Subject: Remote-controlled tracked slope mower with a dozer blade

We make grounds-care machines and sell them through dealers. Their customers, mostly councils, orchards and solar parks, still cut banks with brushcutters. We want a remote-controlled tracked mower with a small dozer blade in front, so that the operator stands clear of the slope. We expect to sell 600 a year.

It must mow rough grass with hidden stones on slopes up to 30 degrees, at 3.5 km/h or more. The cut is to be at least 500 mm wide, with its height set by radio from 30 to 130 mm. The blade pushes snow and gravel with 1,350 N at its edge, and is raised and lowered by radio. A working day is six hours, with pauses of no more than ten minutes to replenish energy.

It has to pass under solar tables at 600 mm and through gates 1,050 mm wide. On our trailer it may be 1,350 mm long with the blade on, and weigh 200 kg.

Our dealers stock one rubber track, 150 mm wide with 31 links of 60 mm, so please use that. Their chargers and lamps are 24 V, and the machine's electrics should match.

It needs a CE mark. A stop button on the machine, a stop by radio or a lost signal must each halt the tracks, hold the machine on the slope and shut down the cutter's power.

Factory cost should stay under 4,500 euros with bought parts, and tooling under 25,000 euros. We have the usual machine, fabrication and paint shops, and suppliers of castings, mouldings, pressings, forgings, rubber, gears and electronics.

Please send us a proposed design.

## Design

**What a 30-degree bank asks**

I size for 165 kg, a weight of 1,619 N. Climbing 30° takes 809 N, and rolling resistance at 10% of the normal load adds 140 N, so the tracks must pull 950 N. Ten 60 mm links per sprocket turn give a pitch radius of 95.5 mm, so each sprocket needs 45 N m.

The dozer's 1,350 N is 0.83 of the machine's weight, about all that tracks can grip on firm ground. The deck with engine and generator weighs 38 kg, and I add 6.5 kg for fuel and wet clippings: 437 N to lift.

**Where the power comes from, and where the engine sits**

| Choice | Option | At the brief's limits | Verdict |
|---|---|---|---|
| Energy | Battery only | 6 h at 3 kW is 18 kWh; at 200 €/kWh that is 3,600 € of the 4,500 € | loses on cost |
| | Petrol engine, hydraulic tracks | pumps, motors, cooler and hoses, while lifts and lamps still need 24 V | loses on parts |
| | Petrol engine, generator, electric tracks | one 24 V system drives and steers | chosen |
| Engine | Fixed, with a belt to a moving deck | 100 mm of lift over a 200 mm span tilts the belt 27° | belt won't run |
| | Riding on the deck | shaft drives the cutter directly; 437 N to lift | chosen |
| Cutter | Rigid bar | a stone jars the crankshaft | loses |
| | Bar with two swinging blades | each blade folds back | chosen |

The vertical-shaft engine gives 13 N m at 3,000 rpm, or 4.1 kW. A V-belt drives a 2 kW, 28 V generator behind it. Two 12 V, 12 Ah batteries start the engine and buffer the drives.

**Track drives that clear the deck**

Each side has a 750 W brushless gearmotor, 25:1, rated at 51 N m and 120 N m peak, against the 45 N m needed. At 120 rpm the machine does 1.2 m/s, or 4.3 km/h. The spring brake's 8 N m becomes 200 N m at the sprocket; holding on 30° takes 39 N m.

The motor lies 131 mm above the output shaft. On the shaft's own axis it would hang down to 196 mm above the floor, where the raised deck's top reaches 230 mm. The same unit, turned round, serves both sides.

The sprocket's plane is 25 mm beyond the gearbox nose. I allow twice the peak pull, 2.5 kN. At the shaft's shoulder, 18 mm from that plane, it bends the 25 mm seat with 45 N m, or 29 MPa. The peak 120 N m adds 39 MPa of shear, and the gearmotor's maker has to confirm the keyway's fatigue strength under both. A 6 mm motor plate welded inside the 4 mm side plate carries this overhang.

Three unsprung wheels a side stand on the ground run. The idler's dishes are 4 mm thick and the others 3 mm, because the guide lugs push on the larger dish at a longer arm. A screw slides the idler's axle to tension the track.

**Lifting the deck level**

Four equal 200 mm arms carry the deck as a parallelogram. A cross tube joins the front levers, and tie rods move the rear cranks alike, so both sides rise together.

The load's lever is longest at the top, 196 mm, against 61 mm for the actuators: 437 × 196 / 61 = 1,400 N. Two actuators give 3,000 N. Their 47.5 mm stroke moves the cut from 20 to 150 mm in 8 s. The rear cranks are joggled 62 mm inward to pass the gearboxes.

**Cutter among stones**

The blades sweep 550 mm at 86 m/s. Each weighs about 0.205 kg with its centre 215 mm out, so it pulls 0.205 × 0.215 × 314² = 4.3 kN on its shouldered M10 bolt, or 75 MPa in shear. Strikes on hidden stones come on top, and have still to be tested on blades, bolts and crankshaft. A sheet pan closes the belt off from the cutter.

**Dozer with its edge lowered**

At the lowered edge, the push acts 174 mm below the pivot and the actuator 98 mm from it: 1,350 × 174 / 98 = 2.4 kN. The blade's weight brings this to about 2.6 kN. The actuator moves 3,000 N and its screw holds 5,000 N. With 162 N of rolling resistance on the level, each sprocket needs 1,512 × 0.0955 / 2 = 72 N m. That is above the motors' rated 51 N m and below their 120 N m peak, so full pushes must be short. Loose gravel gives tracks a grip of only about half the weight, 0.5 × 1,619 = 810 N, and snow less. To push 1,350 N there, the machine would have to weigh 1,350 / 0.5 = 2,700 N, or 275 kg, which your 200 kg rules out. Will short pushes of 1,350 N on firm ground do for you? Steady ones need gearmotors rated for 72 N m, heavier and dearer. The edge travels from 144 mm above the ground to 4 mm into it.

**Making 600 a year with little tooling**

The tooling limit settles most processes: flat blanks are laser cut and folded on standard tools. Only the dishes, 7,200 a year, earn drawing dies.

| Pieces | Material | Process |
|---|---|---|
| Side plates, track beams, cross members, dozer lugs, gussets | S355, 4 and 6 mm | laser, brake, weld |
| Dozer blade, arms | S355, 3 and 5 mm | laser, brake |
| Levers, cranks, tie rods, hangers | S235, 6 mm | laser; rear cranks folded |
| Deck top, wall | S235, 3 mm | laser; folded, rolled |
| Box, covers, belt guard | DC01, 2 mm | laser, brake |
| Wheel dishes; hubs | DC01, the idlers' DD13; S235 tube | drawn; turned, bored after welding |
| Sprockets, blades | wear steel 450 HB | laser; blades ground |
| Sprocket and cutter hubs | C45 | turned, broached |
| Sleeves, link bushes, pulleys | 11SMnPb30 | turned; pulleys broached |
| Bumper | S235 tube, 40 × 20 × 2 | bent, drilled |
| Skirt | natural rubber | die cut |

Folded S355 is the cold-forming grade S355MC, which bears an inside radius of one thickness. Lift bush seats are reamed in line after welding, because welding moves them.

Engine, generator, belt, gearmotors, tracks, actuators, bearings, batteries, controllers, radio, lamps and fans are bought.

**Leads and the stop chain**

Actuator and lamp leads run inside each rail, over a sheet floor. Engine and generator leads hang in loops with slack for 130 mm of lift, tied at the rear wall; the engine's are tied at the deck too. Motors and actuators have keyed plugs.

The stop button's two contacts and a watchdog relay lie in series ahead of the contactor coil, the drive enables and the other relays. Opening any of them closes the brakes and earths the ignition.

**Assembly and service**

The chassis is welded, reamed and coated. Wheels, gearmotors, lever and bumper follow. The deck is built up with engine, belt and cutter, then raised from below and pinned. Actuators, tracks, electrics, covers and dozer come last.

To change a belt, remove the cutter, its hub and the pan, take out the generator's tension screw, loosen its bolts and slide it 19 mm in. The box lid opens to 130° on its hinge stops.

**Check against the brief**

| Target | Verdict |
|---|---|
| 30° slope | straight climb not yet shown: 45 of 51 N m, but 49 at 177 kg, with rolling resistance only assumed; the pull must be measured, and stronger gearmotors fitted if it takes more than 51; turning, grip on wet grass, tipping (estimated near 50°) and engine oil supply to be tested |
| 3.5 km/h | met on the level, 4.3 at rated motor speed; in rough grass up 30° to be tested, as cutter and tracks share the engine |
| 500 mm cut | met, 550 |
| Height 30 to 130 mm | met, 20 to 150 |
| 1,350 N push | missed on loose gravel and snow, where 810 N or less grips; on firm ground met only for short pushes by the drives, 72 N m against 51 rated and 120 peak; actuator met, 2.6 of 3.0 kN, edge lowered; grip, blade and arms to be tested |
| Six hours, short pauses | to be tested; 1.2 l lasts about 40 min at full load, at 0.45 l/kWh |
| 600 mm high | met, 521 |
| 1,050 mm wide | met, 950 |
| 1,350 mm long | met, 1,218 with the blade raised |
| 200 kg | met at 165; a sum by groups gives 177, so to be weighed |
| Stocked track, 24 V | met: 150 mm wide, 31 links of 60 mm; battery pair, charging socket and lamps are 24 V |
| CE mark, stops | CE mark missed: the cutter needs a brake, and the machine a risk assessment and tests for thrown objects, noise, EMC and radio; stop circuit provided, to be tested |
| 4,500 € and 25,000 € | not costed, so parts and dies must be quoted before release; served by petrol power, flat-cut sheet and one gearmotor type |

Weak spots, and what they call for:

- At full speed up 30°, the generator takes about 2 kW and leaves the cutter about 2.1 kW. In heavy grass the operator must slow down. At 3.5 km/h about 4.1 − 2 × 3.5 / 4.3 = 2.5 kW remain; if rough grass takes more, the engine must be larger, with more weight to lift. Above 177 × 51 / 49 = 184 kg in all, the climb then needs stronger gearmotors too.
- The cutter has no clutch or brake, so it runs down after a stop. The engine must get a flywheel brake that springs on whenever the stop chain opens. I still have to size the 24 V solenoid that holds it off against its spring, and find the solenoid's place and lead on the deck; the run-down time has to be measured.
- The dozer has no trip spring, and must get one. At 1.2 m/s the machine carries 119 J, while the actuator's 5,000 N hold 5,000 × 98 / 174 = 2.8 kN at the edge. A fixed stone would have to stop it over 42 mm, which the stiff blade doesn't give.
- The electrics box is drained and ventilated, not sealed, so the electronics supplier varnishes its board, with the sockets masked.

Not yet in the model that follows:

- flywheel brake: holds up release
- dozer trip spring: likewise
- larger engine: release waits for the climb in rough grass
- stronger gearmotors: release waits for your answer on the push, for the pull measured up 30° and, if the engine grows, for the new weight

design.py (build123d, millimetres) builds the pieces and their assembly, and ends with product, the parts list, where each made piece names the folder of its shop programs. Its other words: bodies: what moves as one, the first standing still; joins: how the copies of a body hold; joints: a tree, each at 0 in the pose drawn; stops: copies that meet at the end of a range; loops: pins that close a linkage; couples: gears, screws, belts and cables; rolls: how it runs on the floor; cables: drawn only; order: each copy with the way it comes from, and how far; show: about six seconds of the product at work; along: threaded on before the wire is fixed; digs: goes into the ground; yearly: how many are made in a year; spec: the ratings, loads, sizes and flows of such a product; drives: what moves each axis; tools: tool points with their payload. Part 1 of 4:

FILE: design.py
"""Remote-controlled tracked slope mower with dozer blade. x forward, y left, z up from the floor under the middle wheels."""
import functools
import math

from build123d import *


# ---------------------------------------------------------------- sizes
SIDES = (1, -1)  # left, right
BEND_R = {2: 1.5, 3: 3, 4: 4, 5: 8, 6: 8}  # inside bend radius by sheet thickness
CLEAR = {3: 3.4, 4: 4.5, 5: 5.5, 6: 6.6, 8: 9, 10: 11, 12: 13.5, 16: 16.5, 20: 21}  # holes for screws
CLINCH = {3: (4.2, 6.3, 1.5), 4: (5.4, 7.9, 2), 5: (6.4, 8.7, 2), 6: (8.7, 11, 4)}  # shank, body, height
PLATE, FLAT, SKIN = 4, 6, 2  # chassis plate, levers and lugs, covers
LEAD_IN = 0.4  # chamfers of sleeves and bushes

# chassis
RAIL_OUT, RAIL_IN, RAIL_TOP = 305, 275, 329
WEB_IN = RAIL_OUT - PLATE
FRONT, REAR = 400, -295  # front faces of the two cross members
RAIL_START, RAIL_LOW, STRIP_LOW = -140, 248, 278
SKIRT_X = (-230, 205, 240)  # the side plate's foot begins, ends, and its front edge
TAIL_LOW = 195  # the side plate's lower edge behind its foot
FOOT_OUT = 345
CROSS_BACK, CROSS_LOW = 340, 286
RAIL_HOLE_X, RAIL_HOLE = -22, 10
GUSSET_X, GUSSET_W, GUSSET_H = (-172, 10, 195), 88, 42
RAIL_FLOOR, RAIL_DRAIN = (-130, 320), 2  # the leads lie on a floor in each rail
REAR_LOW, POST_IN, POST_TAB, MOTOR_PLATE_END = 205, 220, 36, 40

# running gear
TRACK_Y, TRACK_W, TRACK_T, LINKS = 390, 150, 13, 31
LUG_H, LUG_Y, GUIDE_H, GUIDE_Y, LINK_LEAD = 11, 41, 19, (7, 20), 1.3
WHEEL_R, IDLER_R, DISH_T, DISH_IN, DISH_OUT, DISH_R = 62, 80, 3, 22, 48, 5
IDLER_T = 4  # the track's guide lugs push on the idlers' larger dishes at a longer arm
GROUND_RUN = LUG_H + TRACK_T  # all three wheels stand on it
AXLE_Z, IDLER_Z = GROUND_RUN + WHEEL_R, GROUND_RUN + IDLER_R
AXLES = [(-305, AXLE_Z), (0, AXLE_Z), (299, IDLER_Z)]  # rear, middle, and the idler where a new track is taut
BEAM_HALF, BEAM_TOP, BEAM_LOW, BEAM_REAR, BEAM_FRONT, BEAM_NOSE = 65, 154, 59, -283, 308, 43
BEAM_IN = BEAM_HALF - PLATE
BEAM_NOTCH, BEAM_SLOT, WHEEL_BAY = (135, 172, 109), (258, 320), (201, 52)
HUB_D, HUB_COLLAR, HUB_HALF, HUB_BORE = 56, 60, 55, 40
DISH_HOLE = HUB_D + 0.4
BEARING_D, BEARING_OD, BEARING_W, BEARING_SEAT = 20, 47, 14, 35  # 6204
BEARING_PRESS, BEARING_FLOAT = 0.02, 0.5  # N7, as the outer ring turns; the inboard ring has end room both ways
CLIP_T, CLIP_GROOVE, CLIP_SLOT = 1.75, 49.5, 1.85  # DIN 472
SPACER_D, SPACER_BORE, CHEEK_PLAY = 27, 20.5, 0.25  # what goes between two coated cheeks has this play on each side, which its bolt draws in
FORK_HALF = BEAM_IN - CHEEK_PLAY
FORK_BACK, FORK_H, TENSION_L, BULKHEAD_X = 208, 60, 110, BEAM_NOTCH[0] - FLAT  # the tension nuts stay in the notch

# track drive
SPROCKET, SPROCKET_WRAP = (-222, 258), 89  # axis, and the radius of the track's inner face round it
TEETH, TOOTH_TIP, TOOTH_ROOT, SPROCKET_T = 10, 98, 80, 10
SHAFT_D, KEY_W, KEY_H, KEY_DEEP, KEY_HUB = 25, 8, 7, 4, 3.3  # DIN 6885
FLANGE_D, FLANGE_T, FLANGE_PCD, PILOT_D = 88, 10, 68, 44
SPROCKET_HUB = (-18, 18)  # the hub's ends from the track's middle
GEARBOX_BOLTS, NOSE_D, MOTOR_RISE, GEAR_CAP = 90, 60, 131, (38.5, 110)

# deck lift
PIVOT_Z, LEVER_X, CRANK_X = 305, 290, 8
PIN_ARM, TUBE_ARM, LIFT_ARM, LIFT_ANGLE = 62, 105, 200, 20
LIFT_RANGE = (-37.3, 9)  # cutting height 20 to 150
TUBE_D, TUBE_WALL, TUBE_HALF = 22, 2, 326
SLEEVE_L, CRANK_SLEEVE_L, PIVOT_D, PIVOT_PLAY, BUSH_OD, BUSH_L, BUSH_FLANGE = 36, 34, 22, 0.08, 25, 15, 32
BOSS_D, BOSS_L, SEAT_LEAD_IN = 32, WEB_IN - RAIL_IN - PLATE, 0.5
RAIL_MID, FORK_GAP = (RAIL_OUT + RAIL_IN) / 2, SLEEVE_L + 2 * CHEEK_PLAY
LEVER_IN, LEVER_OUT, CRANK_OUT = RAIL_MID - FORK_GAP / 2, RAIL_MID + FORK_GAP / 2, RAIL_MID - CRANK_SLEEVE_L / 2
BELL_IN, CRANK_IN = LEVER_IN - FLAT, CRANK_OUT - FLAT
JOGGLE, JOGGLE_AT = 62, 65
PIN_D, PIN_BORE, PIN_HOLE, LINK_PLAY, LINK_FLANGE, LINK_RIM = 12, 8.5, 12.5, 3, 1.5, 19  # links float on their bushes by what welded widths stray
LINK_GAP, LINK_L = LINK_PLAY / 2, FLAT + LINK_PLAY + LINK_FLANGE
TIE_Y = (BELL_IN + CRANK_IN) / 2 - LINK_GAP - FLAT / 2
HANGER_Y = (BELL_IN - LINK_GAP - FLAT, CRANK_IN - JOGGLE - LINK_GAP - FLAT)  # inner faces, front and rear
LIFT_END = (-LIFT_ARM * math.cos(math.radians(LIFT_ANGLE)), -LIFT_ARM * math.sin(math.radians(LIFT_ANGLE)))
HANGER_X, HANGER_Z = (LEVER_X + LIFT_END[0], CRANK_X + LIFT_END[0]), PIVOT_Z + LIFT_END[1]
ROD_PIN, EAR_PIN, ACTUATOR_Y, EYE_SLEEVE_L, EYE_R = (LEVER_X, PIVOT_Z + PIN_ARM), (55, 358), 286, 13, 13
EAR_GAP = EYE_SLEEVE_L + 2 * CHEEK_PLAY

# deck and cutter
ENGINE_X, DECK_TOP, DECK_LOW, DECK_T, DECK_R, DECK_FRONT = 12, 200, 110, 3, 288, 386
DECK_LIP = (19, 21)
ENGINE_PCD, ENGINE_BOLTS, CRANK_HOLE = 203, (60, 180, 300), 60
BELT_CENTRES, GENERATOR_BOLTS, BELT_ON, BELT_TAKE_UP = 201, (60, 152), 19, 18  # the generator slides in to take the belt, and out to tighten it
GENERATOR_X = ENGINE_X - BELT_CENTRES
GENERATOR_HALF, GENERATOR_FOOT, BELT_LUG_X, BELT_SCREW_Z, BELT_SCREW_DEEP = 60, 20, 7 - DECK_R, 10, 40
PULLEY_PITCH, PULLEY_W, PULLEY_TOP = 100, 20, 193
BELT_GUARD_HALF, BELT_GUARD_LOW, BELT_GUARD_STUDS, STUD_Y, GUARD_STUD = 62, 153, (-90, 15), 74, (6, 15)
BELT_W, BELT_H, BELT_PITCH_H = 13, 8, 3.3  # section A
GROOVE_ANGLE, GROOVE_DEEP = 34, 12  # ISO 4183 for section A on pulleys up to 118
PULLEY_RIM = PULLEY_PITCH / 2 + BELT_PITCH_H
PULLEY_ROOT = PULLEY_RIM - GROOVE_DEEP
CUT_D, CUT_Z, BLADE_T, BLADE_W, BLADE_PIVOT, BLADE_TAIL = 550, 120, 4, 60, 175, 25
SHOULDER_D, SHOULDER_PLAY, BLADE_PLAY, BLADE_THREAD = 18, 0.4, 0.5, 20  # each blade swings on a shouldered bolt
SHOULDER_L = BLADE_T + 2 * BLADE_PLAY
BAR_HALF, BAR_Z, CUTTER_FIT = 200, CUT_Z + BLADE_T + BLADE_PLAY, 10.5  # close holes for M10 keep the cutter centred
CUTTER_HUB_D, CUTTER_HUB_T, CUTTER_BOLTS, CUTTER_BOSS = 76, 14, 56, 40
SKIRT_BOLT, SKIRT_T, SKIRT_FLAPS, SKIRT_PITCH, SKIRT_SLIT, SKIRT_BAR_H = (368, 181), 4, 7, 80, 4, 24

# dozer
DOZER_PIVOT, DOZER_RANGE = (424, 170), (-10, 17.2)  # the edge from 144 above the ground to 4 in it
DOZER_W, DOZER_T, DOZER_TOP, FACET, FACET_LEAN, DOZER_LIP = 950, 3, (603, 333), 98, (12.5, 27, 50), 20
DOZER_BOLT_Y, ARM_T, ARM_TAB, TAB_L = 325, 5, 345, 44
ARM_OUT = RAIL_OUT - 2 * CHEEK_PLAY  # the arms are set to their lugs in the blade's bolt holes
CLEVIS_PIN, CLEVIS_T, BRACKET_RISE, BRACKET_BOLTS = (455, 277), 3, 32, (30, 55)

# bumper, lamps and cover
BUMPER_H, BUMPER_W, BUMPER_WALL, BUMPER_R, BUMPER_HALF, BUMPER_END, BUMPER_Z = 40, 20, 2, 60, 470, 330, 304
BUMPER_BOLTS = (-260, -213, 0, 213, 260)
CRUSH_D, CRUSH_HOLE = 14, 14.5  # sleeves that keep the bolts from crushing the tube
HOOD_X, HOOD_TOP, HOOD_Y, HOOD_BOLT = (347, 407), 410, (133, 165, 284), (367, 113)
HOOD_SLOTS, HOOD_SLOT_Z, HOOD_SLOT_PITCH = 5, 343, 10.5
LAMP_BOLT, LAMP_FACE = (378, 227), -12
TOP, COVER_HALF, COVER_X, COVER_SIDE, COVER_BAY = 482, 298, (-297, -70), -262, (-126, 147, 168)
COVER_BOLT, COVER_FOOT = (-263, 238), (-53, 286)
VENTS, VENT_X, VENT_PITCH, VENT_W, VENT_L, VENT_Z = 14, -246, 12.5, 6.5, 55, (365, 440)
THROTTLE, THROTTLE_SCREWS = (-42, 222, 408), 72

# rear box
BOX_FRONT, BOX_BACK, BOX_LOW, BOX_HALF, BOX_KNEE = REAR - PLATE, -461, 284, 295, ((-379, TOP), (-461, 417))
FLOOR, WALL = BOX_LOW + SKIN, BOX_FRONT - SKIN  # inner faces
LID_HALF, LID_LIP, LID_SCREW_Z, LID_OPEN = 301, 13, 297, 130  # open, the lid lies on its hinges' stops, 10 degrees past its balance
BOX_BOLT_Y, BOX_BOLT_Z, GROMMET, GROMMET_HOLE = 280, (317, 402), (268, 445), 30
HINGE_AXIS, HINGE_Y, HINGE_W, HINGE_STUDS, HINGE_REACH = (BOX_FRONT + 4.5, TOP + 5), 187, 52, 30, 27
FAN, FAN_SIZE, FAN_DEEP, FAN_SCREWS = (-378, 367), 92, 25, 82.5
SOCKET, SOCKET_HOLE, STOP_X, GAUGE_Y, GAUGE_HOLE = (-352, 443), (28, 20), -342, -152, (28, 58)
BATTERY, BATTERY_X, BATTERY_Y, CLAMP_X = (151, 98, 95), -379, (209, 103), -385
SEAT_PLAY, SEAT_H, DRAIN_D, DRAIN_X, DRAIN_Y = 2.5, 16, 6, (-446, -312), (-280, -112, 280)
PAD, PAD_Z = (40, 12), FLOOR + 10  # foam pads fill the play round the batteries, whose sizes stray
CLAMP_Y, BATTERY_GAP = sum(BATTERY_Y) / 2, BATTERY_Y[0] - BATTERY_Y[1] - BATTERY[1]
BREAKER, RAIL_SCREWS = (-384, 28), 22
BOARD, BOARD_SIZE, BOARD_HOLES, BOARD_T, BOARD_RISE, GUARD_RISE, GUARD_T = (-387, -50), (100, 112), (90, 102), 1.6, 10, 25, 3
BOARD_Z = FLOOR + BOARD_RISE
GUARD_Z = BOARD_Z + BOARD_T + GUARD_RISE
TERMINAL_X, TERMINAL_PITCH, TERMINAL_H = 42, 10.2, 8  # upright sockets for keyed plugs, and the height of their mouths
FRONT_TERMINALS = {name: (k - 4) * TERMINAL_PITCH for k, name in enumerate(("contactor", "right lift", "right lamp", "ignition", "starter", "dozer", "left lamp", "left lift", "left fan"))}
REAR_TERMINALS = {"right fan": -41, "right track": -27, "left track": -9.2, "gauge": 4.8, "stop": 15, "second stop": 25.2, "supply": 38}
RECEIVER_X, RECEIVER_SCREWS, RECEIVER_PLUG = 8, 84, (-14, -50)
CONTROLLER_FLOOR, CONTROLLER_WALL, CONTROLLER_SCREWS = (-412, -190), (-140, 385), 140
RELAY, RELAY_SCREWS = (-20, 385), 52
CONTACTOR, CONTACTOR_SCREWS, CONTACTOR_H, CONTACTOR_STUDS = (-349, -153), 58, 44, 22
MINUS_POST, MINUS_POST_SCREWS, MINUS_POST_H = (-349, -226), 40, 22

# cable ties at the ends of the loops that follow the deck, and fittings in the leads
TIE_BUNDLE, TIE_W, TIE_T, TIE_HEAD, TIE_HOLE, TIE_EYE_T = 14, 4.8, 1.3, (8, 10.6, 5.6), 5.3, 1.9
TIE_RISE, TIE_REACH = (TIE_BUNDLE + TIE_T + TIE_HEAD[0]) / 2, TIE_BUNDLE / 2 + TIE_HEAD[2] + TIE_HOLE  # from the bundle to the seat, and to the screw
WALL_TIE, DECK_TIE = (REAR + TIE_RISE, 135, 268), (-160, -135, DECK_TOP + TIE_RISE)
CHARGE_FUSE, BOARD_FUSE, LAMP_PLUG = (-357, 120, 394), (-385, -12, 427), (330, 235, 307)
DOZER_LEAD, IGNITION_LEAD = ((412, 215, 278), (432, 110, 258)), ((-118, -130, 216), (-54, -75, 232))
PLUG_STUB, ACTUATOR_PLUG, MOTOR_PLUG = 6, (8, 10, 11), (18, 22, 18)  # thread, across, long

UP = (Align.CENTER, Align.CENTER, Align.MIN)
DOWN = (Align.CENTER, Align.CENTER, Align.MAX)
CUT = Mode.SUBTRACT


# ---------------------------------------------------------------- sketching helpers
def side(y):
    """Sketch plane (x, z) at y; a positive extrusion runs toward -y."""
    return Plane.XZ.offset(-y)


def across(x):
    """Sketch plane (y, z) at x; a positive extrusion runs forward."""
    return Plane.YZ.offset(x)


def level(z):
    return Plane.XY.offset(z)


def polar(r, angle, centre=(0, 0)):
    return centre[0] + r * math.cos(math.radians(angle)), centre[1] + r * math.sin(math.radians(angle))


def heading(a, b):
    return math.degrees(math.atan2(b[1] - a[1], b[0] - a[0]))


def square(pitch, pitch_v=None, centre=(0, 0)):
    return [(centre[0] + u * pitch / 2, centre[1] + v * (pitch_v or pitch) / 2) for u in SIDES for v in SIDES]


def outline(*corners):
    """A face through corners (u, v), or (u, v, radius) where the corner is rounded."""
    edges, stops = [], []
    for before, corner, after in zip(corners[-1:] + corners[:-1], corners, corners[1:] + corners[:1]):
        come, go = heading(before, corner), heading(corner, after)
        turn = (go - come + 180) % 360 - 180
        r = corner[2] if len(corner) > 2 else 0
        back = r * math.tan(math.radians(abs(turn) / 2))
        stops.append((polar(-back, come, corner), polar(back, go, corner)))
        if r:
            edges.append(Edge.make_tangent_arc(stops[-1][0], polar(1, come), stops[-1][1]))
    edges += [Edge.make_line(a[1], b[0]) for a, b in zip(stops, stops[1:] + stops[:1]) if math.dist(a[1], b[0]) > 1e-6]
    return Face(Wire(edges))


def between(u0, u1, v0, v1, r=0):
    return outline((u0, v0, r), (u1, v0, r), (u1, v1, r), (u0, v1, r))


def loop(*circles):
    """The closed line round circles (u, v, radius), taken anticlockwise; a negative radius is passed on its other side."""
    normals = [heading(a, b) - 90 + math.degrees(math.asin((a[2] - b[2]) / math.dist(a[:2], b[:2]))) for a, b in zip(circles, circles[1:] + circles[:1])]
    edges = []
    for k, (c, after) in enumerate(zip(circles, circles[1:] + circles[:1])):
        start, end = normals[k - 1], normals[k]
        wrap = (end - start) % 360 if c[2] > 0 else -((start - end) % 360)
        edges.append(Edge.make_three_point_arc(*(polar(c[2], start + wrap * f, c) for f in (0, 0.5, 1))))
        edges.append(Edge.make_line(polar(c[2], end, c), polar(after[2], end, after)))
    return Wire(edges)


def around(*circles):
    return Face(loop(*circles))


def folded(t, *points):
    """Section of a sheet t thick with its bends; points follow one face, and the metal lies to their left."""
    ways = [heading(a, b) for a, b in zip(points, points[1:])]
    near, far = [points[0]], [polar(t, ways[0] + 90, points[0])]
    for corner, come, go in zip(points[1:], ways, ways[1:]):
        turn = (go - come + 180) % 360 - 180
        near.append((*corner, BEND_R[t] + t * (turn > 0)))
        far.append((*polar(t / math.cos(math.radians(turn / 2)), come + turn / 2 + 90, corner), BEND_R[t] + t * (turn < 0)))
    return outline(*near, points[-1], polar(t, ways[-1] + 90, points[-1]), *far[::-1])


def turned(*corners):
    """A solid of revolution about z from its half section (radius, z)."""
    with BuildPart() as body:
        with BuildSketch(Plane.XZ):
            add(outline(*corners))
        revolve(axis=Axis.Z)
    return body.part


def prism(plane, amount, *faces):
    """An extrusion of faces from a plane, to add to a piece or take from it."""
    with BuildPart() as body:
        with BuildSketch(plane):
            add(faces)
        extrude(amount=amount)
    return body.part


def discs(d, *centres):
    return [Pos(*c) * Face(Wire.make_circle(d / 2)) for c in centres]


def slot(a, b, w):
    return around((*a, w / 2), (*b, w / 2))


def other_hand(part):
    with BuildPart() as mirrored:
        add(part)
        mirror(about=Plane.XZ, mode=Mode.REPLACE)
    return mirrored.part


# ---------------------------------------------------------------- chassis
PIVOTS = [(LEVER_X, PIVOT_Z), (CRANK_X, PIVOT_Z)]


def gearbox_seat():
    return discs(NOSE_D + 0.5, SPROCKET) + discs(CLEAR[10], *square(GEARBOX_BOLTS, centre=SPROCKET))


def bush_seats(y, inward):
    """H7 for the pivot bushes, through a plate whose face is at y, with their lead-ins."""
    r = BUSH_OD / 2
    seat = turned((0, 0), (r + SEAT_LEAD_IN, 0), (r, SEAT_LEAD_IN), (r, PLATE), (0, PLATE))
    return [Plane((x, y, z), z_dir=(0, inward, 0)) * seat for x, z in PIVOTS]


@functools.cache
def make_left_side_plate():
    foot_back, foot_front, edge = SKIRT_X
    rise = BEAM_TOP + PLATE + BEND_R[PLATE] + 2
    with BuildPart() as plate:
        with BuildSketch(across(RAIL_START)):  # rail
            add(folded(PLATE, (RAIL_OUT, STRIP_LOW), (RAIL_OUT, RAIL_TOP), (RAIL_IN, RAIL_TOP)))
        extrude(amount=FRONT - RAIL_START)
        with BuildSketch(across(foot_back)):  # foot on the track beam
            add(folded(PLATE, (WEB_IN, rise + 10), (WEB_IN, BEAM_TOP), (FOOT_OUT, BEAM_TOP)))
        extrude(amount=foot_front - foot_back)
        with BuildSketch(side(RAIL_OUT)):  # web
            add(outline((foot_back, rise), (edge, rise, 6), (edge, RAIL_LOW - 20, 12), (FRONT, RAIL_LOW, 8), (FRONT, RAIL_TOP - 12), (RAIL_START, RAIL_TOP - 12, 0),
                        (RAIL_START - 6, RAIL_TOP - 12, 2), (RAIL_START - 6, RAIL_TOP, 2), (BOX_FRONT, RAIL_TOP, 3), (BOX_FRONT, TAIL_LOW, 8), (foot_back, TAIL_LOW, 10)))
            add(gearbox_seat(), mode=CUT)
        extrude(amount=PLATE)
        add(bush_seats(RAIL_OUT, -1), mode=CUT)
        add(prism(level(RAIL_TOP), -PLATE, *discs(CLEAR[6], COVER_FOOT), *discs(RAIL_HOLE, (RAIL_HOLE_X, COVER_FOOT[1]))), mode=CUT)  # the cover's bolt, and the actuator's lead
    return plate.part


def make_right_side_plate():
    return other_hand(make_left_side_plate())


def make_motor_plate():
    """Welded inside the side plate, it carries the overhung sprocket and the track beam's gussets to the rear cross member."""
    foot, low, top, step = SKIRT_X[0] + 6, BEAM_TOP + 10, RAIL_TOP - 6, RAIL_START - 20
    with BuildPart() as plate:
        with BuildSketch(side(FLAT / 2)):
            add(outline((REAR, TAIL_LOW + 4, 4), (foot, TAIL_LOW + 4, 8), (foot, low, 6), (MOTOR_PLATE_END, low, 10), (MOTOR_PLATE_END, STRIP_LOW - 8, 20), (step, STRIP_LOW - 8, 10), (step, top, 6), (REAR, top, 4)))
            add(gearbox_seat(), mode=CUT)
        extrude(amount=FLAT)
    return plate.part


def make_rail_strip():
    with BuildPart() as strip:
        with BuildSketch(side(PLATE / 2)):
            add(outline((RAIL_START, STRIP_LOW, 8), (FRONT - PLATE, STRIP_LOW), (FRONT - PLATE, RAIL_TOP - PLATE), (RAIL_START, RAIL_TOP - PLATE)))
        extrude(amount=PLATE)
        add(bush_seats(PLATE / 2, -1) + bush_seats(-PLATE / 2, 1), mode=CUT)
    return strip.part


def make_pivot_boss():
    """Between side plate and rail strip, it houses the rest of both bushes' length."""
    with BuildPart() as boss:
        Cylinder(BOSS_D / 2, BOSS_L, align=UP)
        Cylinder(BUSH_OD / 2, BOSS_L, align=UP, mode=CUT)  # H7
    return boss.part


def make_rail_floor():
    half = (BOSS_L - RAIL_DRAIN) / 2
    with BuildPart() as floor:
        with BuildSketch():
            add(between(*RAIL_FLOOR, -half, half, 2))
        extrude(amount=SKIN)
    return floor.part


def make_front_cross_member():
    with BuildPart() as member:
        with BuildSketch(side(RAIL_IN)):
            add(folded(PLATE, (FRONT, CROSS_LOW), (FRONT, RAIL_TOP), (CROSS_BACK, RAIL_TOP)))
        extrude(amount=2 * RAIL_IN)
        add(prism(across(FRONT), -PLATE, between(-WEB_IN, WEB_IN, CROSS_LOW, RAIL_TOP - 10)))  # the face reaches the webs
        add(prism(across(FRONT), -PLATE, *discs(CLEAR[8], *[(y, BUMPER_Z) for y in BUMPER_BOLTS])), mode=CUT)
        add(prism(level(RAIL_TOP), -PLATE, *discs(CLEAR[8], *[(x, s * y) for x, y in (HOOD_BOLT, LAMP_BOLT) for s in SIDES])), mode=CUT)
    return member.part


def make_rear_cross_member():
    under, shoulder = TOP - SKIN, TOP - SKIN - 10
    with BuildPart() as member:
        with BuildSketch(across(REAR)):  # wall
            add(between(-WEB_IN, WEB_IN, REAR_LOW, RAIL_TOP))
            add(discs(CLEAR[5], *[(s * WALL_TIE[1], WALL_TIE[2] - TIE_REACH) for s in SIDES]), mode=CUT)
        extrude(amount=-PLATE)
        for s in SIDES:
            with BuildSketch(across(REAR)):  # post
                add(outline((s * POST_IN, RAIL_TOP), (s * WEB_IN, RAIL_TOP), (s * WEB_IN, shoulder, 8), (s * POST_IN, shoulder)))
            extrude(amount=-PLATE)
            with BuildSketch(side(s * POST_IN)):  # tab under the cover
                add(folded(PLATE, (COVER_BOLT[0] + 13, under), (BOX_FRONT, under), (BOX_FRONT, shoulder - 1)))
            extrude(amount=-s * POST_TAB)
        add(prism(across(REAR), -PLATE, *discs(CLEAR[8], *[(s * BOX_BOLT_Y, z) for s in SIDES for z in BOX_BOLT_Z]),
                  *discs(GROMMET_HOLE, *[(s * GROMMET[0], GROMMET[1]) for s in SIDES])), mode=CUT)
        add(prism(level(under), -PLATE, *discs(CLEAR[6], *[(COVER_BOLT[0], s * COVER_BOLT[1]) for s in SIDES])), mode=CUT)
    return member.part


@functools.cache
def make_left_track_beam():
    rear = AXLES[0][0]
    tangent, tail = BEAM_TOP - PLATE - BEND_R[PLATE], AXLE_Z - BEAM_LOW
    bay_x, bay_half = WHEEL_BAY
    with BuildPart() as beam:
        with BuildSketch(across(BEAM_REAR)):
            add(folded(PLATE, (BEAM_HALF, BEAM_LOW), (BEAM_HALF, BEAM_TOP), (-BEAM_HALF, BEAM_TOP), (-BEAM_HALF, BEAM_LOW)))
        extrude(amount=BEAM_FRONT - BEAM_REAR)
        for y in (BEAM_HALF, -BEAM_IN):
            with BuildSketch(side(y)):  # rounded ends of the cheeks
                add(around((rear, AXLE_Z, tail), (BEAM_REAR + 4, BEAM_LOW + 4, 4), (BEAM_REAR + 4, tangent - 4, 4)))
                add(discs(2 * BEAM_NOSE, (BEAM_FRONT, BEAM_LOW + BEAM_NOSE)))
            extrude(amount=PLATE)
        with BuildSketch(side(BEAM_HALF)):
            add(discs(CLEAR[20], *AXLES[:2]))
            add(slot((BEAM_SLOT[0], IDLER_Z), (BEAM_SLOT[1], IDLER_Z), CLEAR[20]))
        extrude(amount=2 * BEAM_HALF, mode=CUT)
        with BuildSketch(level(BEAM_TOP)):  # bays for the end wheels
            add(between(bay_x, BEAM_FRONT + 30, -bay_half, bay_half, 10))
            add(outline((BEAM_REAR - 5, -38), (BEAM_REAR + 40, 0, 22), (BEAM_REAR - 5, 38)))
        extrude(amount=-PLATE, mode=CUT)
        with BuildPart(mode=CUT):  # notch for the spanner on the tension nuts
            add(prism(side(BEAM_HALF), BEAM_HALF, between(*BEAM_NOTCH[:2], BEAM_NOTCH[2], BEAM_TOP + 10, 5)))
            add(prism(level(BEAM_TOP), -BEAM_TOP, between(*BEAM_NOTCH[:2], 0, BEAM_HALF + 10, 8)), mode=Mode.INTERSECT)
    return beam.part


def make_right_track_beam():
    return other_hand(make_left_track_beam())


def make_gusset():
    step = FOOT_OUT - RAIL_OUT + 2
    with BuildPart() as gusset:
        with BuildSketch(across(-PLATE / 2)):
            add(outline((0, PLATE + 6), (6, PLATE), (step, PLATE), (step, 0), (GUSSET_W, 0), (GUSSET_W, PLATE), (5, GUSSET_H), (0, GUSSET_H)))
        extrude(amount=PLATE)
    return gusset.part


def make_bulkhead():
    top = BEAM_TOP - PLATE
    with BuildPart() as bulkhead:
        with BuildSketch(across(0)):
            add(outline((-BEAM_IN, 80), (BEAM_IN, 80), (BEAM_IN, top - 6), (BEAM_IN - 6, top), (6 - BEAM_IN, top), (-BEAM_IN, top - 6)))
            add(discs(CLEAR[12], (0, IDLER_Z)), mode=CUT)
        extrude(amount=FLAT)
    return bulkhead.part


def make_dozer_lug():
    x, z = DOZER_PIVOT
    with BuildPart() as lug:
        with BuildSketch(side(FLAT / 2)):
            add(outline((110, z - 5, 4), (SKIRT_X[1] + 10, z - 5, 10), (SKIRT_X[2] + 20, z - 21, 20), (x + 21, z - 21, 21), (x + 21, z + 21, 21), (SKIRT_X[2] + 60, z + 21, 40),
                        (SKIRT_X[2] - 10, z + 36, 20), (110, z + 36, 4)))
            add(discs(PIN_HOLE, DOZER_PIVOT), mode=CUT)
        extrude(amount=FLAT)
    return lug.part


def make_actuator_ear():
    drop = RAIL_TOP - EAR_PIN[1]
    with BuildPart() as ear:
        with BuildSketch(side(PLATE / 2)):
            add(outline((-30, drop), (EYE_R, drop), (EYE_R, EYE_R, EYE_R), (-14, EYE_R, 10), (-30, drop + 14, 10)))
            Circle(CLEAR[8] / 2, mode=CUT)
        extrude(amount=PLATE)
    return ear.part


# ---------------------------------------------------------------- wheels and tracks
def dish(r, t):
    deep, rim = DISH_OUT - DISH_IN, r - t
    with BuildPart() as pressing:
        with BuildSketch(Plane.XZ):
            add(outline((DISH_HOLE / 2, 0), (r, 0, DISH_R + t), (r, deep), (rim, deep), (rim, t, DISH_R), (DISH_HOLE / 2, t)))
        revolve(axis=Axis.Z)
    return pressing.part


def make_wheel_dish():
    return dish(WHEEL_R, DISH_T)


def make_idler_dish():
    return dish(IDLER_R, IDLER_T)


def make_wheel_hub():
    """The bearing at +z lies between shoulder and circlip, and locates the wheel; the other finds its place by the spacer."""
    seat, r = (BEARING_OD - BEARING_PRESS) / 2, HUB_D / 2
    with BuildPart() as hub:
        with BuildSketch(Plane.XZ):
            for s, room in ((1, 0), (-1, BEARING_FLOAT)):
                shoulder, clip = BEARING_SEAT - room, BEARING_SEAT + BEARING_W + room
                half = [(HUB_BORE / 2, 0), (HUB_COLLAR / 2, 0), (HUB_COLLAR / 2, DISH_IN), (r, DISH_IN), (r, HUB_HALF - 1), (r - 1, HUB_HALF), (seat + 0.8, HUB_HALF),
                        (seat, HUB_HALF - 0.8), (seat, shoulder), (HUB_BORE / 2, shoulder)]  # seat for 6204
                add(outline(*[(u, s * z) for u, z in half[::s]]))
                add(between(seat - 1, CLIP_GROOVE / 2, *sorted((s * clip, s * (clip + CLIP_SLOT)))), mode=CUT)
        revolve(axis=Axis.Z)
    return hub.part


def sleeve(d, bore, length):
    with BuildPart() as tube:
        Cylinder(d / 2, length, align=UP)
        Cylinder(bore / 2, length, align=UP, mode=CUT)
        chamfer(tube.edges().filter_by(GeomType.CIRCLE), LEAD_IN)
    return tube.part


def make_bearing_spacer():
    return sleeve(SPACER_D, SPACER_BORE, 2 * BEARING_SEAT)


def make_wheel_spacer():
    return sleeve(SPACER_D, SPACER_BORE, FORK_HALF - BEARING_SEAT - BEARING_W)


def make_idler_spacer():
    return sleeve(SPACER_D, SPACER_BORE, FORK_HALF - PLATE - CHEEK_PLAY - BEARING_SEAT - BEARING_W)


def make_tension_fork():
    back, nose = FORK_BACK - AXLES[2][0], 26
    with BuildPart() as fork:
        with BuildSketch(level(-FORK_H / 2)):
            add(folded(PLATE, (nose, FORK_HALF), (back, FORK_HALF), (back, -FORK_HALF), (nose, -FORK_HALF)))
        extrude(amount=FORK_H)
        fillet(fork.edges().filter_by(Axis.Y).group_by(Axis.X)[-1], 15)
        add(prism(side(FORK_HALF), 2 * FORK_HALF, *discs(CLEAR[20], (0, 0))), mode=CUT)
        add(prism(across(back), PLATE, *discs(CLEAR[12], (0, 0))), mode=CUT)
    return fork.part


def track_line(out):
    """The track's inner face, moved outward by out; at its cords it is 31 links of 60 long."""
    circles = [(*AXLES[0], WHEEL_R), (*AXLES[2], IDLER_R), (*SPROCKET, SPROCKET_WRAP)]
    return loop(*[(x, z, r + out) for x, z, r in circles])


def track_links():
    """A frame on the inner face at each link: x along the track, z outward. One link lies on top of the sprocket, within its play between two teeth."""
    cords = track_line(TRACK_T / 2)
    first = cords.param_at_point(polar(SPROCKET_WRAP + TRACK_T / 2, 90 - LINK_LEAD, SPROCKET))
    frames = []
    for k in range(LINKS):
        at, way = cords.position_at((first + k / LINKS) % 1), cords.tangent_at((first + k / LINKS) % 1)
        frames.append(Location(Plane((at.X, 0, at.Y), x_dir=(-way.X, 0, -way.Y), z_dir=(way.Y, 0, -way.X))) * Pos(0, 0, -TRACK_T / 2))
    return frames


def make_track():
    def tread(grow, s):
        points = [(-13, -25), (-2, -27), (1, -11, 7), (17, -7), (17, 7), (1, 11, 7), (-2, 27), (-11, 27), (-8, 0, 40)]
        return outline(*[(s * (p[0] + grow * (1 if p[0] > -5 else -1)), s * (LUG_Y + p[1] + grow * 0.6 * ((p[1] > 0) - (p[1] < 0))), *p[2:]) for p in points])

    with BuildPart() as link:
        for s in SIDES:
            for z, grow in ((TRACK_T - 4, 7), (TRACK_T + LUG_H, 0)):  # tread lug
                with BuildSketch(level(z)):
                    add(mirror(tread(grow, 1), Plane.XZ, mode=Mode.PRIVATE) if s < 0 else tread(grow, 1))
            loft(ruled=True)
            add(prism(side(s * GUIDE_Y[1]), s * (GUIDE_Y[1] - GUIDE_Y[0]), outline((-16, 5), (-6, -GUIDE_H), (6, -GUIDE_H), (16, 5))))  # guide horn
        add(prism(side(GUIDE_Y[0]), 2 * GUIDE_Y[0], outline((-15, 11), (-10, TOOTH_ROOT - SPROCKET_WRAP), (10, TOOTH_ROOT - SPROCKET_WRAP), (15, 11))))  # steel core, which the teeth drive
    with BuildPart() as track:
        add(prism(side(TRACK_W / 2), TRACK_W, Face(track_line(TRACK_T), [track_line(0)])))
        add(prism(side(GUIDE_Y[0] + 2), 2 * GUIDE_Y[0] + 4, Face(track_line(TRACK_T + 3), [track_line(5)])))  # middle rib
        add(prism(side(GUIDE_Y[0]), 2 * GUIDE_Y[0], Face(track_line(10))), mode=CUT)  # tooth pockets
        with Locations(*track_links()):
            add(link.part)
    return track.part


def make_sprocket():
    pitch = 360 / TEETH
    with BuildPart() as sprocket:
        with BuildSketch(level(-SPROCKET_T / 2)):
            Circle(TOOTH_ROOT)
            with PolarLocations(0, TEETH):  # a gap lies at the top
                add(outline((TOOTH_ROOT - 4, -12), (TOOTH_TIP, -4, 2), (TOOTH_TIP, 4, 2), (TOOTH_ROOT - 4, 12)))
            with PolarLocations(0, TEETH // 2, start_angle=pitch / 2):  # windows
                add(around((*polar(55, -12), 6), (*polar(63, -13), 6), (*polar(63, 13), 6), (*polar(55, 12), 6)), mode=CUT)
            Circle(PILOT_D / 2 + 0.15, mode=CUT)
            with PolarLocations(FLANGE_PCD / 2, 4):
                Circle(CLEAR[8] / 2, mode=CUT)
        extrude(amount=SPROCKET_T)
    return sprocket.part


def keyed_bore(z0, z1):
    """A 25 H7 bore with its DIN 6885 keyway toward +x, and lead-ins."""
    r = SHAFT_D / 2
    with BuildPart() as bore:
        add(turned((0, z0), (r + 0.5, z0), (r, z0 + 0.5), (r, z1 - 0.5), (r + 0.5, z1), (0, z1)))
        add(prism(level(z0), z1 - z0, between(0, r + KEY_HUB, -KEY_W / 2, KEY_W / 2)))
    return bore.part


def make_sprocket_hub():
    (back, face), seat, r = SPROCKET_HUB, SPROCKET_T / 2, PILOT_D / 2
    with BuildPart() as hub:
        add(turned((0, back), (r - 1, back), (r, back + 1), (r, seat), (FLANGE_D / 2, seat), (FLANGE_D / 2, seat + FLANGE_T - 1), (FLANGE_D / 2 - 1, seat + FLANGE_T),
                   (r - 2, seat + FLANGE_T), (r - 2, face - 0.5), (r - 2.5, face), (0, face)))
        add(keyed_bore(back, face), mode=CUT)
        with PolarLocations(FLANGE_PCD / 2, 4):
            Cylinder(4, 2 * face, mode=CUT)  # M8
    return hub.part


# ---------------------------------------------------------------- gearmotor (bought): origin on the output axis at the side plate's inner face, output toward +y
NOSE_L, SHAFT_SEAT = 64, TRACK_Y + SPROCKET_HUB[0] - WEB_IN
SHAFT_END = TRACK_Y + SPROCKET_HUB[1] - WEB_IN
KEY_L, NUT_WASHER_T, STUD_L = 28, 6, 28
SPLIT_PIN_AT = SHAFT_END + NUT_WASHER_T + 15.5
MOTOR_LEAD = (90, 72)  # from the side plate, and above the motor's axis


def make_gearbox():
    cap = GEAR_CAP
    with BuildPart() as case:
        add(prism(side(-9), 60, around((0, 0, 55), (*cap, 22), (0, MOTOR_RISE, 58))))
        fillet(case.faces().sort_by(Axis.Y)[-1].edges(), 6)
        add(prism(side(-FLAT), 9, between(-57, 57, -57, 57, 12)))  # pad on the motor plate
        add(prism(side(-9), 22, *discs(24, *square(GEARBOX_BOLTS))))
        add(prism(side(NOSE_L), NOSE_L + FLAT, *discs(NOSE_D, (0, 0))))  # nose with two ball bearings and the lip seal
        add(prism(side(-5.5), 12, *discs(28, cap)))  # cap of the intermediate shaft
        add(prism(side(-5.5), 3, *discs(14, cap)), mode=CUT)
        add(prism(side(NOSE_L), NOSE_L + 40, *discs(30.2, (0, 0))), mode=CUT)
        add(prism(side(-FLAT), 21, *discs(10, *square(GEARBOX_BOLTS))), mode=CUT)
    return case.part


def make_drive_motor():
    with BuildPart() as motor:
        with BuildSketch(side(-69)):
            with Locations((0, MOTOR_RISE)):
                Circle(52)
                with PolarLocations(55, 30):
                    Rectangle(10, 3.5)  # fins
        extrude(amount=88)
        add(prism(side(-MOTOR_LEAD[0]), 32, between(-12, 12, MOTOR_RISE + 48, MOTOR_RISE + MOTOR_LEAD[1] + 12, 4)))  # block with the socket
        add(prism(side(-MOTOR_LEAD[0]), PLUG_STUB + 2, *discs(MOTOR_PLUG[0], (0, MOTOR_RISE + MOTOR_LEAD[1]))), mode=CUT)
    return motor.part


def make_motor_brake():
    with BuildPart() as brake:
        add(prism(side(-157), 22, *discs(124, (0, MOTOR_RISE))))
        fillet(brake.faces().sort_by(Axis.Y)[0].edges(), 6)
        add(prism(side(-177), 2, *discs(92, (0, MOTOR_RISE))), mode=CUT)
    return brake.part


def keyway(at, length):
    """The room of a round-ended key in a shaft along z, on its +x side."""
    return prism(across(SHAFT_D / 2 - KEY_DEEP), KEY_H, slot((0, at - (length - KEY_W) / 2), (0, at + (length - KEY_W) / 2), KEY_W))


def make_output_shaft():
    r = SHAFT_D / 2
    with BuildPart() as shaft:
        add(turned((0, -39.8), (15, -39.8), (15, SHAFT_SEAT), (r, SHAFT_SEAT), (r, SHAFT_END - 1.5), (r - 0.5, SHAFT_END - 1), (8, SHAFT_END - 1), (8, SHAFT_END + STUD_L - 1),
                   (7, SHAFT_END + STUD_L), (0, SHAFT_END + STUD_L)))
        add(keyway((SHAFT_SEAT + SHAFT_END) / 2, KEY_L), mode=CUT)
        add(prism(across(-10), 20, *discs(4, (0, SPLIT_PIN_AT))), mode=CUT)
    return shaft.part


# ---------------------------------------------------------------- deck lift
def make_lever_plate():
    with BuildPart() as plate:
        with BuildSketch(side(FLAT / 2)):
            add(around((0, 0, 21), (0, TUBE_ARM, 17)))
            add(discs(CLEAR[16], (0, 0)) + discs(PIN_BORE, (0, PIN_ARM)) + discs(TUBE_D + 0.3, (0, TUBE_ARM)), mode=CUT)
        extrude(amount=FLAT)
    return plate.part


def make_bell_crank():
    with BuildPart() as crank:
        with BuildSketch(side(FLAT / 2)):
            add(around((0, 0, 21), (0, TUBE_ARM, 17), (-30, 23, -10.5), (*LIFT_END, 16)))
            add(discs(CLEAR[16], (0, 0)) + discs(PIN_BORE, (0, PIN_ARM)) + discs(TUBE_D + 0.3, (0, TUBE_ARM)) + discs(PIN_HOLE, LIFT_END), mode=CUT)
        extrude(amount=FLAT)
    return crank.part


def make_cross_tube():
    with BuildPart() as tube:
        with BuildSketch(side(TUBE_HALF)):
            Circle(TUBE_D / 2)
            Circle(TUBE_D / 2 - TUBE_WALL, mode=CUT)
        extrude(amount=2 * TUBE_HALF)
    return tube.part


@functools.cache
def make_left_rear_crank():
    """The long arm lies along -x, and is joggled toward -y to pass the gearbox."""
    top, half = polar(PIN_ARM, 90 - LIFT_ANGLE), 20
    with BuildPart() as crank:
        with BuildSketch(level(-half)):  # arm
            add(folded(FLAT, (-45, 0), (-JOGGLE_AT, 0), (-JOGGLE_AT - JOGGLE, -JOGGLE), (-LIFT_ARM - 16, -JOGGLE)))
        extrude(amount=2 * half)
        fillet(crank.edges().filter_by(Axis.Y).group_by(Axis.X)[0], 16)
        with BuildSketch(side(0)):
            add(outline((-45, -half), (0, -half), (0, half), (-45, half)))
            add(around((0, 0, half), (*top, 15)))
        extrude(amount=FLAT)
        add(prism(side(0), JOGGLE + FLAT, *discs(CLEAR[16], (0, 0)), *discs(PIN_BORE, top), *discs(PIN_HOLE, (-LIFT_ARM, 0))), mode=CUT)
    return crank.part


def make_right_rear_crank():
    return other_hand(make_left_rear_crank())


def make_tie_rod():
    ends = [(0, 0), (LEVER_X - CRANK_X, 0)]
    with BuildPart() as rod:
        with BuildSketch(side(FLAT / 2)):
            add(slot(*ends, 24))
            add(discs(PIN_HOLE, *ends), mode=CUT)
        extrude(amount=FLAT)
    return rod.part


def make_pivot_sleeve():
    return sleeve(PIVOT_D - PIVOT_PLAY, CLEAR[16], SLEEVE_L)


def make_crank_sleeve():
    return sleeve(PIVOT_D - PIVOT_PLAY, CLEAR[16], CRANK_SLEEVE_L)


def make_pin_sleeve():
    return sleeve(PIN_D, PIN_BORE, SLEEVE_L)


def make_eye_sleeve():
    return sleeve(PIN_D, PIN_BORE, EYE_SLEEVE_L)

def make_link_bush():
    with BuildPart() as bush:
        add(sleeve(PIN_D, PIN_BORE, LINK_L))
        with BuildSketch(level(LINK_L)):
            Circle(LINK_RIM / 2)
            Circle(PIN_BORE / 2 + LEAD_IN, mode=CUT)
        extrude(amount=-LINK_FLANGE)
    return bush.part


# ---------------------------------------------------------------- actuators (bought): origin at the rear pin, rod along +x, motor above
ACT_GEAR, ACT_HALF, ACT_MOTOR_Z, ACT_MOTOR_R, ACT_ROD = (15, 43), 18, 41, 24, 20
ACT_SEAM, ACT_FOOT, ACT_RIBS, GLAND = 34, 20, 26, (ACT_GEAR[0] - 7, 0, ACT_MOTOR_Z + 10)
LIFT_LENGTH = math.dist(EAR_PIN, ROD_PIN)


def actuator_drive(motor_end, eye_w):
    start, end = ACT_GEAR
    with BuildPart() as drive:
        for x0, x1, sunk in ((start, ACT_SEAM, 0), (ACT_SEAM, ACT_SEAM + 0.8, 0.6), (ACT_SEAM + 0.8, end, 0)):  # gear case: cover, seam and plate
            with BuildSketch(across(x0)):
                add(between(sunk - ACT_HALF, ACT_HALF - sunk, sunk - 24, ACT_MOTOR_Z, 8))
                add(discs(2 * (ACT_MOTOR_R - sunk), (0, ACT_MOTOR_Z)))
            extrude(amount=x1 - x0)
        with BuildSketch(across(end)):  # foot of the tube, with a pocket in each side
            RectangleRounded(2 * ACT_HALF, 2 * ACT_HALF, 5)
            Circle(ACT_ROD / 2 + 0.1, mode=CUT)
        extrude(amount=ACT_FOOT)
        for s in SIDES:
            add(prism(side(s * ACT_HALF), s * 2.5, between(end + 2, end + ACT_FOOT - 4, -8, 8, 2)), mode=CUT)
        with Locations(Location(Plane((end, 0, ACT_MOTOR_Z), x_dir=(0, 0, 1), z_dir=(1, 0, 0)))):  # motor can, bearing cap and its two screws
            long, r = motor_end - end, ACT_MOTOR_R - 1.5
            add(turned((0, 0), (r, 0), (r, long - 6), (r + 0.4, long - 6), (r + 0.4, long, 2), (11, long), (10, long + 6, 2), (4, long + 6), (4, long + 5), (0, long + 5)))
            with Locations(*[(s * 16.5, 0, long) for s in SIDES]):
                add(screw_head(3))
        add(prism(side(eye_w / 2), eye_w, outline((start, -11), (start, 11), (-11, 11, 11), (-11, -11, 11))))
        add(prism(across(GLAND[0]), start - GLAND[0], *discs(12, GLAND[1:])))  # socket
        add(prism(across(GLAND[0]), PLUG_STUB + 2, *discs(ACTUATOR_PLUG[0], GLAND[1:])), mode=CUT)
        add(prism(side(eye_w / 2), eye_w, *discs(PIN_D + 0.2, (0, 0))), mode=CUT)
    return drive.part


def actuator_tube(tube_end):
    start, cap = ACT_GEAR[1] + ACT_FOOT, tube_end - 14
    with BuildPart() as tube:
        for x0, x1, grow in ((start, cap, 0), (cap, tube_end, 1)):  # profile with a screw channel at each corner, and its end cap
            with BuildSketch(across(x0)):
                Circle(ACT_HALF - 2 + grow)
                add(discs(8 + 2 * grow, *square(ACT_RIBS)))
                Rectangle(ACT_RIBS, ACT_RIBS)
            extrude(amount=x1 - x0)
        with Locations(*[Location(Plane((tube_end, y, z), z_dir=(1, 0, 0))) for y, z in square(ACT_RIBS)]):
            add(screw_head(3))
        add(prism(across(tube_end), 3, *discs(27, (0, 0))))  # wiper
        add(prism(across(start), tube_end, *discs(ACT_ROD + 0.2, (0, 0))), mode=CUT)
    return tube.part


def actuator_rod(length, eye_w):
    """Origin at its pin."""
    with BuildPart() as rod:
        add(prism(across(-length), length - 13, *discs(ACT_ROD, (0, 0))))
        add(prism(side(eye_w / 2), eye_w, outline((-14, -7), (-8, -11), (11, -11, 11), (11, 11, 11), (-8, 11), (-14, 7))))
        add(prism(side(eye_w / 2), eye_w, *discs(PIN_D + 0.2, (0, 0))), mode=CUT)
    return rod.part


def make_lift_actuator():
    return actuator_drive(146, EYE_SLEEVE_L - 0.6)


def make_lift_actuator_tube():
    return actuator_tube(158)


def make_lift_actuator_rod():
    return actuator_rod(148, 14)


def make_dozer_actuator():
    return actuator_drive(108, SLEEVE_L - 0.6)


def make_dozer_actuator_tube():
    return actuator_tube(132)


def make_dozer_actuator_rod():
    return actuator_rod(122, 14)


# ---------------------------------------------------------------- deck and cutter: origin on the crankshaft's axis
ENGINE_HOLES = [polar(ENGINE_PCD / 2, a) for a in ENGINE_BOLTS]
STUD_HOLES = [(x, s * STUD_Y) for x in BELT_GUARD_STUDS for s in SIDES]
DECK_NOSE = DECK_FRONT - ENGINE_X
SKIRT_BAR_HALF = DECK_R - DECK_T - CHEEK_PLAY
SKIRT_BOLTS = [(k - SKIRT_FLAPS // 2) * SKIRT_PITCH for k in range(SKIRT_FLAPS)]


def make_deck_top():
    with BuildPart() as deck:
        with BuildSketch(side(DECK_R)):  # top and front lip
            add(folded(DECK_T, (DECK_NOSE + DECK_LIP[0], -DECK_LIP[1]), (DECK_NOSE, 0), (0, 0)))
        extrude(amount=2 * DECK_R)
        Cylinder(DECK_R, DECK_T, align=DOWN)
        with BuildSketch():  # seats of the engine and, in slots that tighten the belt, the generator
            Circle(CRANK_HOLE / 2)
            add(discs(CLEAR[8], *ENGINE_HOLES) + discs(GUARD_STUD[0], *STUD_HOLES))
            add(slot((-BELT_CENTRES - BELT_TAKE_UP, 0), (BELT_ON - BELT_CENTRES, 0), 40))
            for x, y in square(*GENERATOR_BOLTS, centre=(-BELT_CENTRES, 0)):
                add(slot((x - BELT_TAKE_UP, y), (x + BELT_ON, y), CLEAR[8]))
            add(discs(CLEAR[5], (DECK_TIE[0] - ENGINE_X, DECK_TIE[1] - TIE_REACH)))
        extrude(amount=-DECK_T, mode=CUT)
    return deck.part


def make_deck_wall():
    high, nose = DECK_TOP - DECK_T - DECK_LOW, DECK_NOSE - 4
    with BuildPart() as wall:
        with BuildSketch():
            add(outline((nose, DECK_R), (-DECK_R, DECK_R, DECK_R), (-DECK_R, -DECK_R, DECK_R), (nose, -DECK_R), (nose, DECK_T - DECK_R),
                        (DECK_T - DECK_R, DECK_T - DECK_R, DECK_R - DECK_T), (DECK_T - DECK_R, DECK_R - DECK_T, DECK_R - DECK_T), (nose, DECK_R - DECK_T)))
        extrude(amount=high)
        fillet(wall.edges().filter_by(Axis.Y).group_by(Axis.X)[-1].group_by(Axis.Z)[0], 8)
        add(prism(side(DECK_R), 2 * DECK_R, *discs(CLEAR[8], (SKIRT_BOLT[0] - ENGINE_X, SKIRT_BOLT[1] - DECK_LOW))), mode=CUT)
    return wall.part


def make_hanger():
    drop = DECK_TOP - HANGER_Z
    with BuildPart() as hanger:
        with BuildSketch(side(FLAT / 2)):
            add(outline((-8, drop), (50, drop), (50, drop + 6), (8, 15, 14), (-15, 15, 14), (-15, drop + 14, 10)))
            Circle(PIN_BORE / 2, mode=CUT)
        extrude(amount=FLAT)
    return hanger.part


def make_belt_lug():
    """The screw through it draws the generator back, and keeps the belt from pulling it in."""
    with BuildPart() as lug:
        with BuildSketch(across(0)):
            add(outline((-20, 0), (20, 0), (20, BELT_SCREW_Z + 13, 8), (-20, BELT_SCREW_Z + 13, 8)))
            add(discs(CLEAR[8], (0, BELT_SCREW_Z)), mode=CUT)
        extrude(amount=-FLAT)
    return lug.part


def make_belt_guard():
    """A pan under belt and pulleys; the deck's wall closes its rear end."""
    half, high, bend, reach = BELT_GUARD_HALF, DECK_TOP - DECK_T - BELT_GUARD_LOW, SKIN + BEND_R[SKIN], DECK_R - DECK_T - 2
    back, front = 1 - math.sqrt(reach ** 2 - half ** 2), half - SKIN - 0.5
    with BuildPart() as guard:
        with BuildSketch(across(back)):  # floor and sides
            add(folded(SKIN, (-half, high - 6), (-half, 0), (half, 0), (half, high - 6)))
        extrude(amount=half - bend - 1 - back)
        with BuildSketch():  # the floor follows the wall
            Circle(reach)
            add(between(-DECK_R, back, bend + 1 - half, half - bend - 1), mode=Mode.INTERSECT)
        extrude(amount=SKIN)
        with BuildSketch(side(half - bend - 1)):  # front
            add(folded(SKIN, (half - bend - 2, 0), (half, 0), (half, high - 1)))
        extrude(amount=2 * (half - bend - 1))
        for s in SIDES:
            start, end = BELT_GUARD_STUDS[0] - 15, BELT_GUARD_STUDS[1] + 15
            add(prism(side(s * half), s * SKIN, between(back, start - 2, bend + 1, high - 1), between(end + 2, front, bend + 1, high - 1)))
            with BuildSketch(across(start)):  # flange under the deck
                add(folded(SKIN, *[(s * (STUD_Y + 11), high), (s * (half - SKIN), high), (s * (half - SKIN), high - 8)][::s]))
            extrude(amount=end - start)
        add(prism(level(0), high, *discs(CUTTER_BOSS + 6, (0, 0)), *discs(CLEAR[6], *STUD_HOLES)), mode=CUT)
    return guard.part


def make_skirt_bar():
    half, face = SKIRT_BAR_HALF, DECK_FRONT - SKIRT_BOLT[0]
    with BuildPart() as bar:
        with BuildSketch(level(-SKIRT_BAR_H / 2)):
            add(folded(DECK_T, (-13, -half), (face, -half), (face, half), (-13, half)))
        extrude(amount=SKIRT_BAR_H)
        fillet(bar.edges().filter_by(Axis.Y).group_by(Axis.X)[0], 6)
        add(prism(side(half), 2 * half, *discs(CLEAR[8], (0, 0))), mode=CUT)
        add(prism(across(face), -DECK_T, *discs(CLEAR[6], *[(y, 0) for y in SKIRT_BOLTS])), mode=CUT)
    return bar.part


def make_skirt_strip():
    with BuildPart() as strip:
        with BuildSketch(across(0)):
            RectangleRounded(2 * SKIRT_BOLTS[-1] + 20, 16, 3)
            add(discs(CLEAR[6], *[(y, 0) for y in SKIRT_BOLTS]), mode=CUT)
        extrude(amount=-DECK_T)
    return strip.part


def skirt_edge():
    """Corners round the flaps, with a round-ended slit between each two."""
    half, low, top = SKIRT_PITCH / 2 - SKIRT_SLIT / 2, DECK_LOW + 3 - SKIRT_BOLT[1], SKIRT_BAR_H / 2
    flaps = [corner for y in SKIRT_BOLTS for corner in ((y - half, -8, SKIRT_SLIT / 2), (y - half, low, 3), (y + half, low, 3), (y + half, -8, SKIRT_SLIT / 2))]
    return [*flaps[1:-1], (SKIRT_BOLTS[-1] + half, top, 3), (SKIRT_BOLTS[0] - half, top, 3)]


def make_skirt():
    with BuildPart() as skirt:
        with BuildSketch(across(0)):
            add(outline(*skirt_edge()))
            add(discs(CLEAR[6], *[(y, 0) for y in SKIRT_BOLTS]), mode=CUT)
        extrude(amount=-SKIRT_T)
    return skirt.part


def belt_half_width(r):
    return BELT_W / 2 - (PULLEY_RIM - r) * math.tan(math.radians(GROOVE_ANGLE / 2))


def make_pulley():
    rim, root, half = PULLEY_RIM, PULLEY_ROOT, PULLEY_W / 2
    with BuildPart() as pulley:
        add(turned((0, -half), (rim - 0.5, -half), (rim, 0.5 - half), (rim, -BELT_W / 2), (root, -belt_half_width(root)), (root, belt_half_width(root)), (rim, BELT_W / 2),
                   (rim, half - 0.5), (rim - 0.5, half), (0, half)))  # groove for section A
        add(keyed_bore(-half, half), mode=CUT)
    return pulley.part


def make_belt():  # its flanks close to the groove's angle round the pulleys, and keep that angle between them
    top, low = PULLEY_RIM, PULLEY_RIM - BELT_H
    with BuildPart() as belt:
        with BuildSketch(across(0)):
            add(outline((top, -BELT_W / 2), (top, BELT_W / 2), (low, belt_half_width(low)), (low, -belt_half_width(low))))
        sweep(path=loop((0, 0, top), (-BELT_CENTRES, 0, top)))
    return belt.part


CUTTER_HUB_L = PULLEY_TOP - PULLEY_W - BAR_Z - FLAT


def make_cutter_hub():
    r, boss = CUTTER_HUB_D / 2, CUTTER_BOSS / 2
    with BuildPart() as hub:
        add(turned((0, 0), (r - 0.5, 0), (r, 0.5), (r, CUTTER_HUB_T - 0.5), (r - 0.5, CUTTER_HUB_T), (boss, CUTTER_HUB_T), (boss, CUTTER_HUB_L - 0.5), (boss - 0.5, CUTTER_HUB_L), (0, CUTTER_HUB_L)))
        add(keyed_bore(0, CUTTER_HUB_L), mode=CUT)
        add(prism(level(0), CUTTER_HUB_T, *discs(8, *[(0, s * CUTTER_BOLTS / 2) for s in SIDES])), mode=CUT)  # M8
    return hub.part


def make_blade_bar():
    with BuildPart() as bar:
        with BuildSketch():
            RectangleRounded(BLADE_W, 2 * BAR_HALF, 12)
            add(discs(CUTTER_FIT, (0, 0), *[(0, s * BLADE_PIVOT) for s in SIDES]) + discs(CLEAR[8], *[(0, s * CUTTER_BOLTS / 2) for s in SIDES]), mode=CUT)
        extrude(amount=FLAT)
    return bar.part


BLADE_TIP, BLADE_BEVEL = math.sqrt((CUT_D / 2) ** 2 - (BLADE_W / 2) ** 2), 30


def make_blade():
    """It stands out by its own speed, and swings back under the bar when it meets a stone."""
    half = BLADE_W / 2
    with BuildPart() as blade:
        with BuildSketch():
            add(outline((-half, BLADE_PIVOT - BLADE_TAIL, 20), (half, BLADE_PIVOT - BLADE_TAIL, 20), (half, BLADE_TIP), (-half, BLADE_TIP, 6)))
            add(discs(SHOULDER_D + SHOULDER_PLAY, (0, BLADE_PIVOT)), mode=CUT)
        extrude(amount=BLADE_T)
        add(prism(side(BLADE_TIP), BLADE_TIP, outline((half, 0), (half, BLADE_T), (half - BLADE_T / math.tan(math.radians(BLADE_BEVEL)), BLADE_T))), mode=CUT)  # cutting edge
    return blade.part


def make_shaft_washer():
    with BuildPart() as washer:
        Cylinder(20, PLATE, align=UP)
        Cylinder(CLEAR[10] / 2, PLATE, align=UP, mode=CUT)
    return washer.part


# ---------------------------------------------------------------- engine and generator (bought): origin on the shaft at the mounting face
SHROUD_R, SHROUD_TOP, SHROUD_NOSE, SHROUD_LOW, HEAD_LOW = 114, 212, 216, 88, 138
CYLINDER_Y, CYLINDER_Z = 30, 96
FUEL_CAP, OIL_CAP, CLEANER_KNOB = (-96, 100), (-42, -140), (147, 138)
CRANK_SEAT, CRANK_END = PULLEY_TOP - DECK_TOP, BAR_Z + FLAT + 1 - DECK_TOP
CRANK_KEY, GENERATOR_KEY = 56, 16
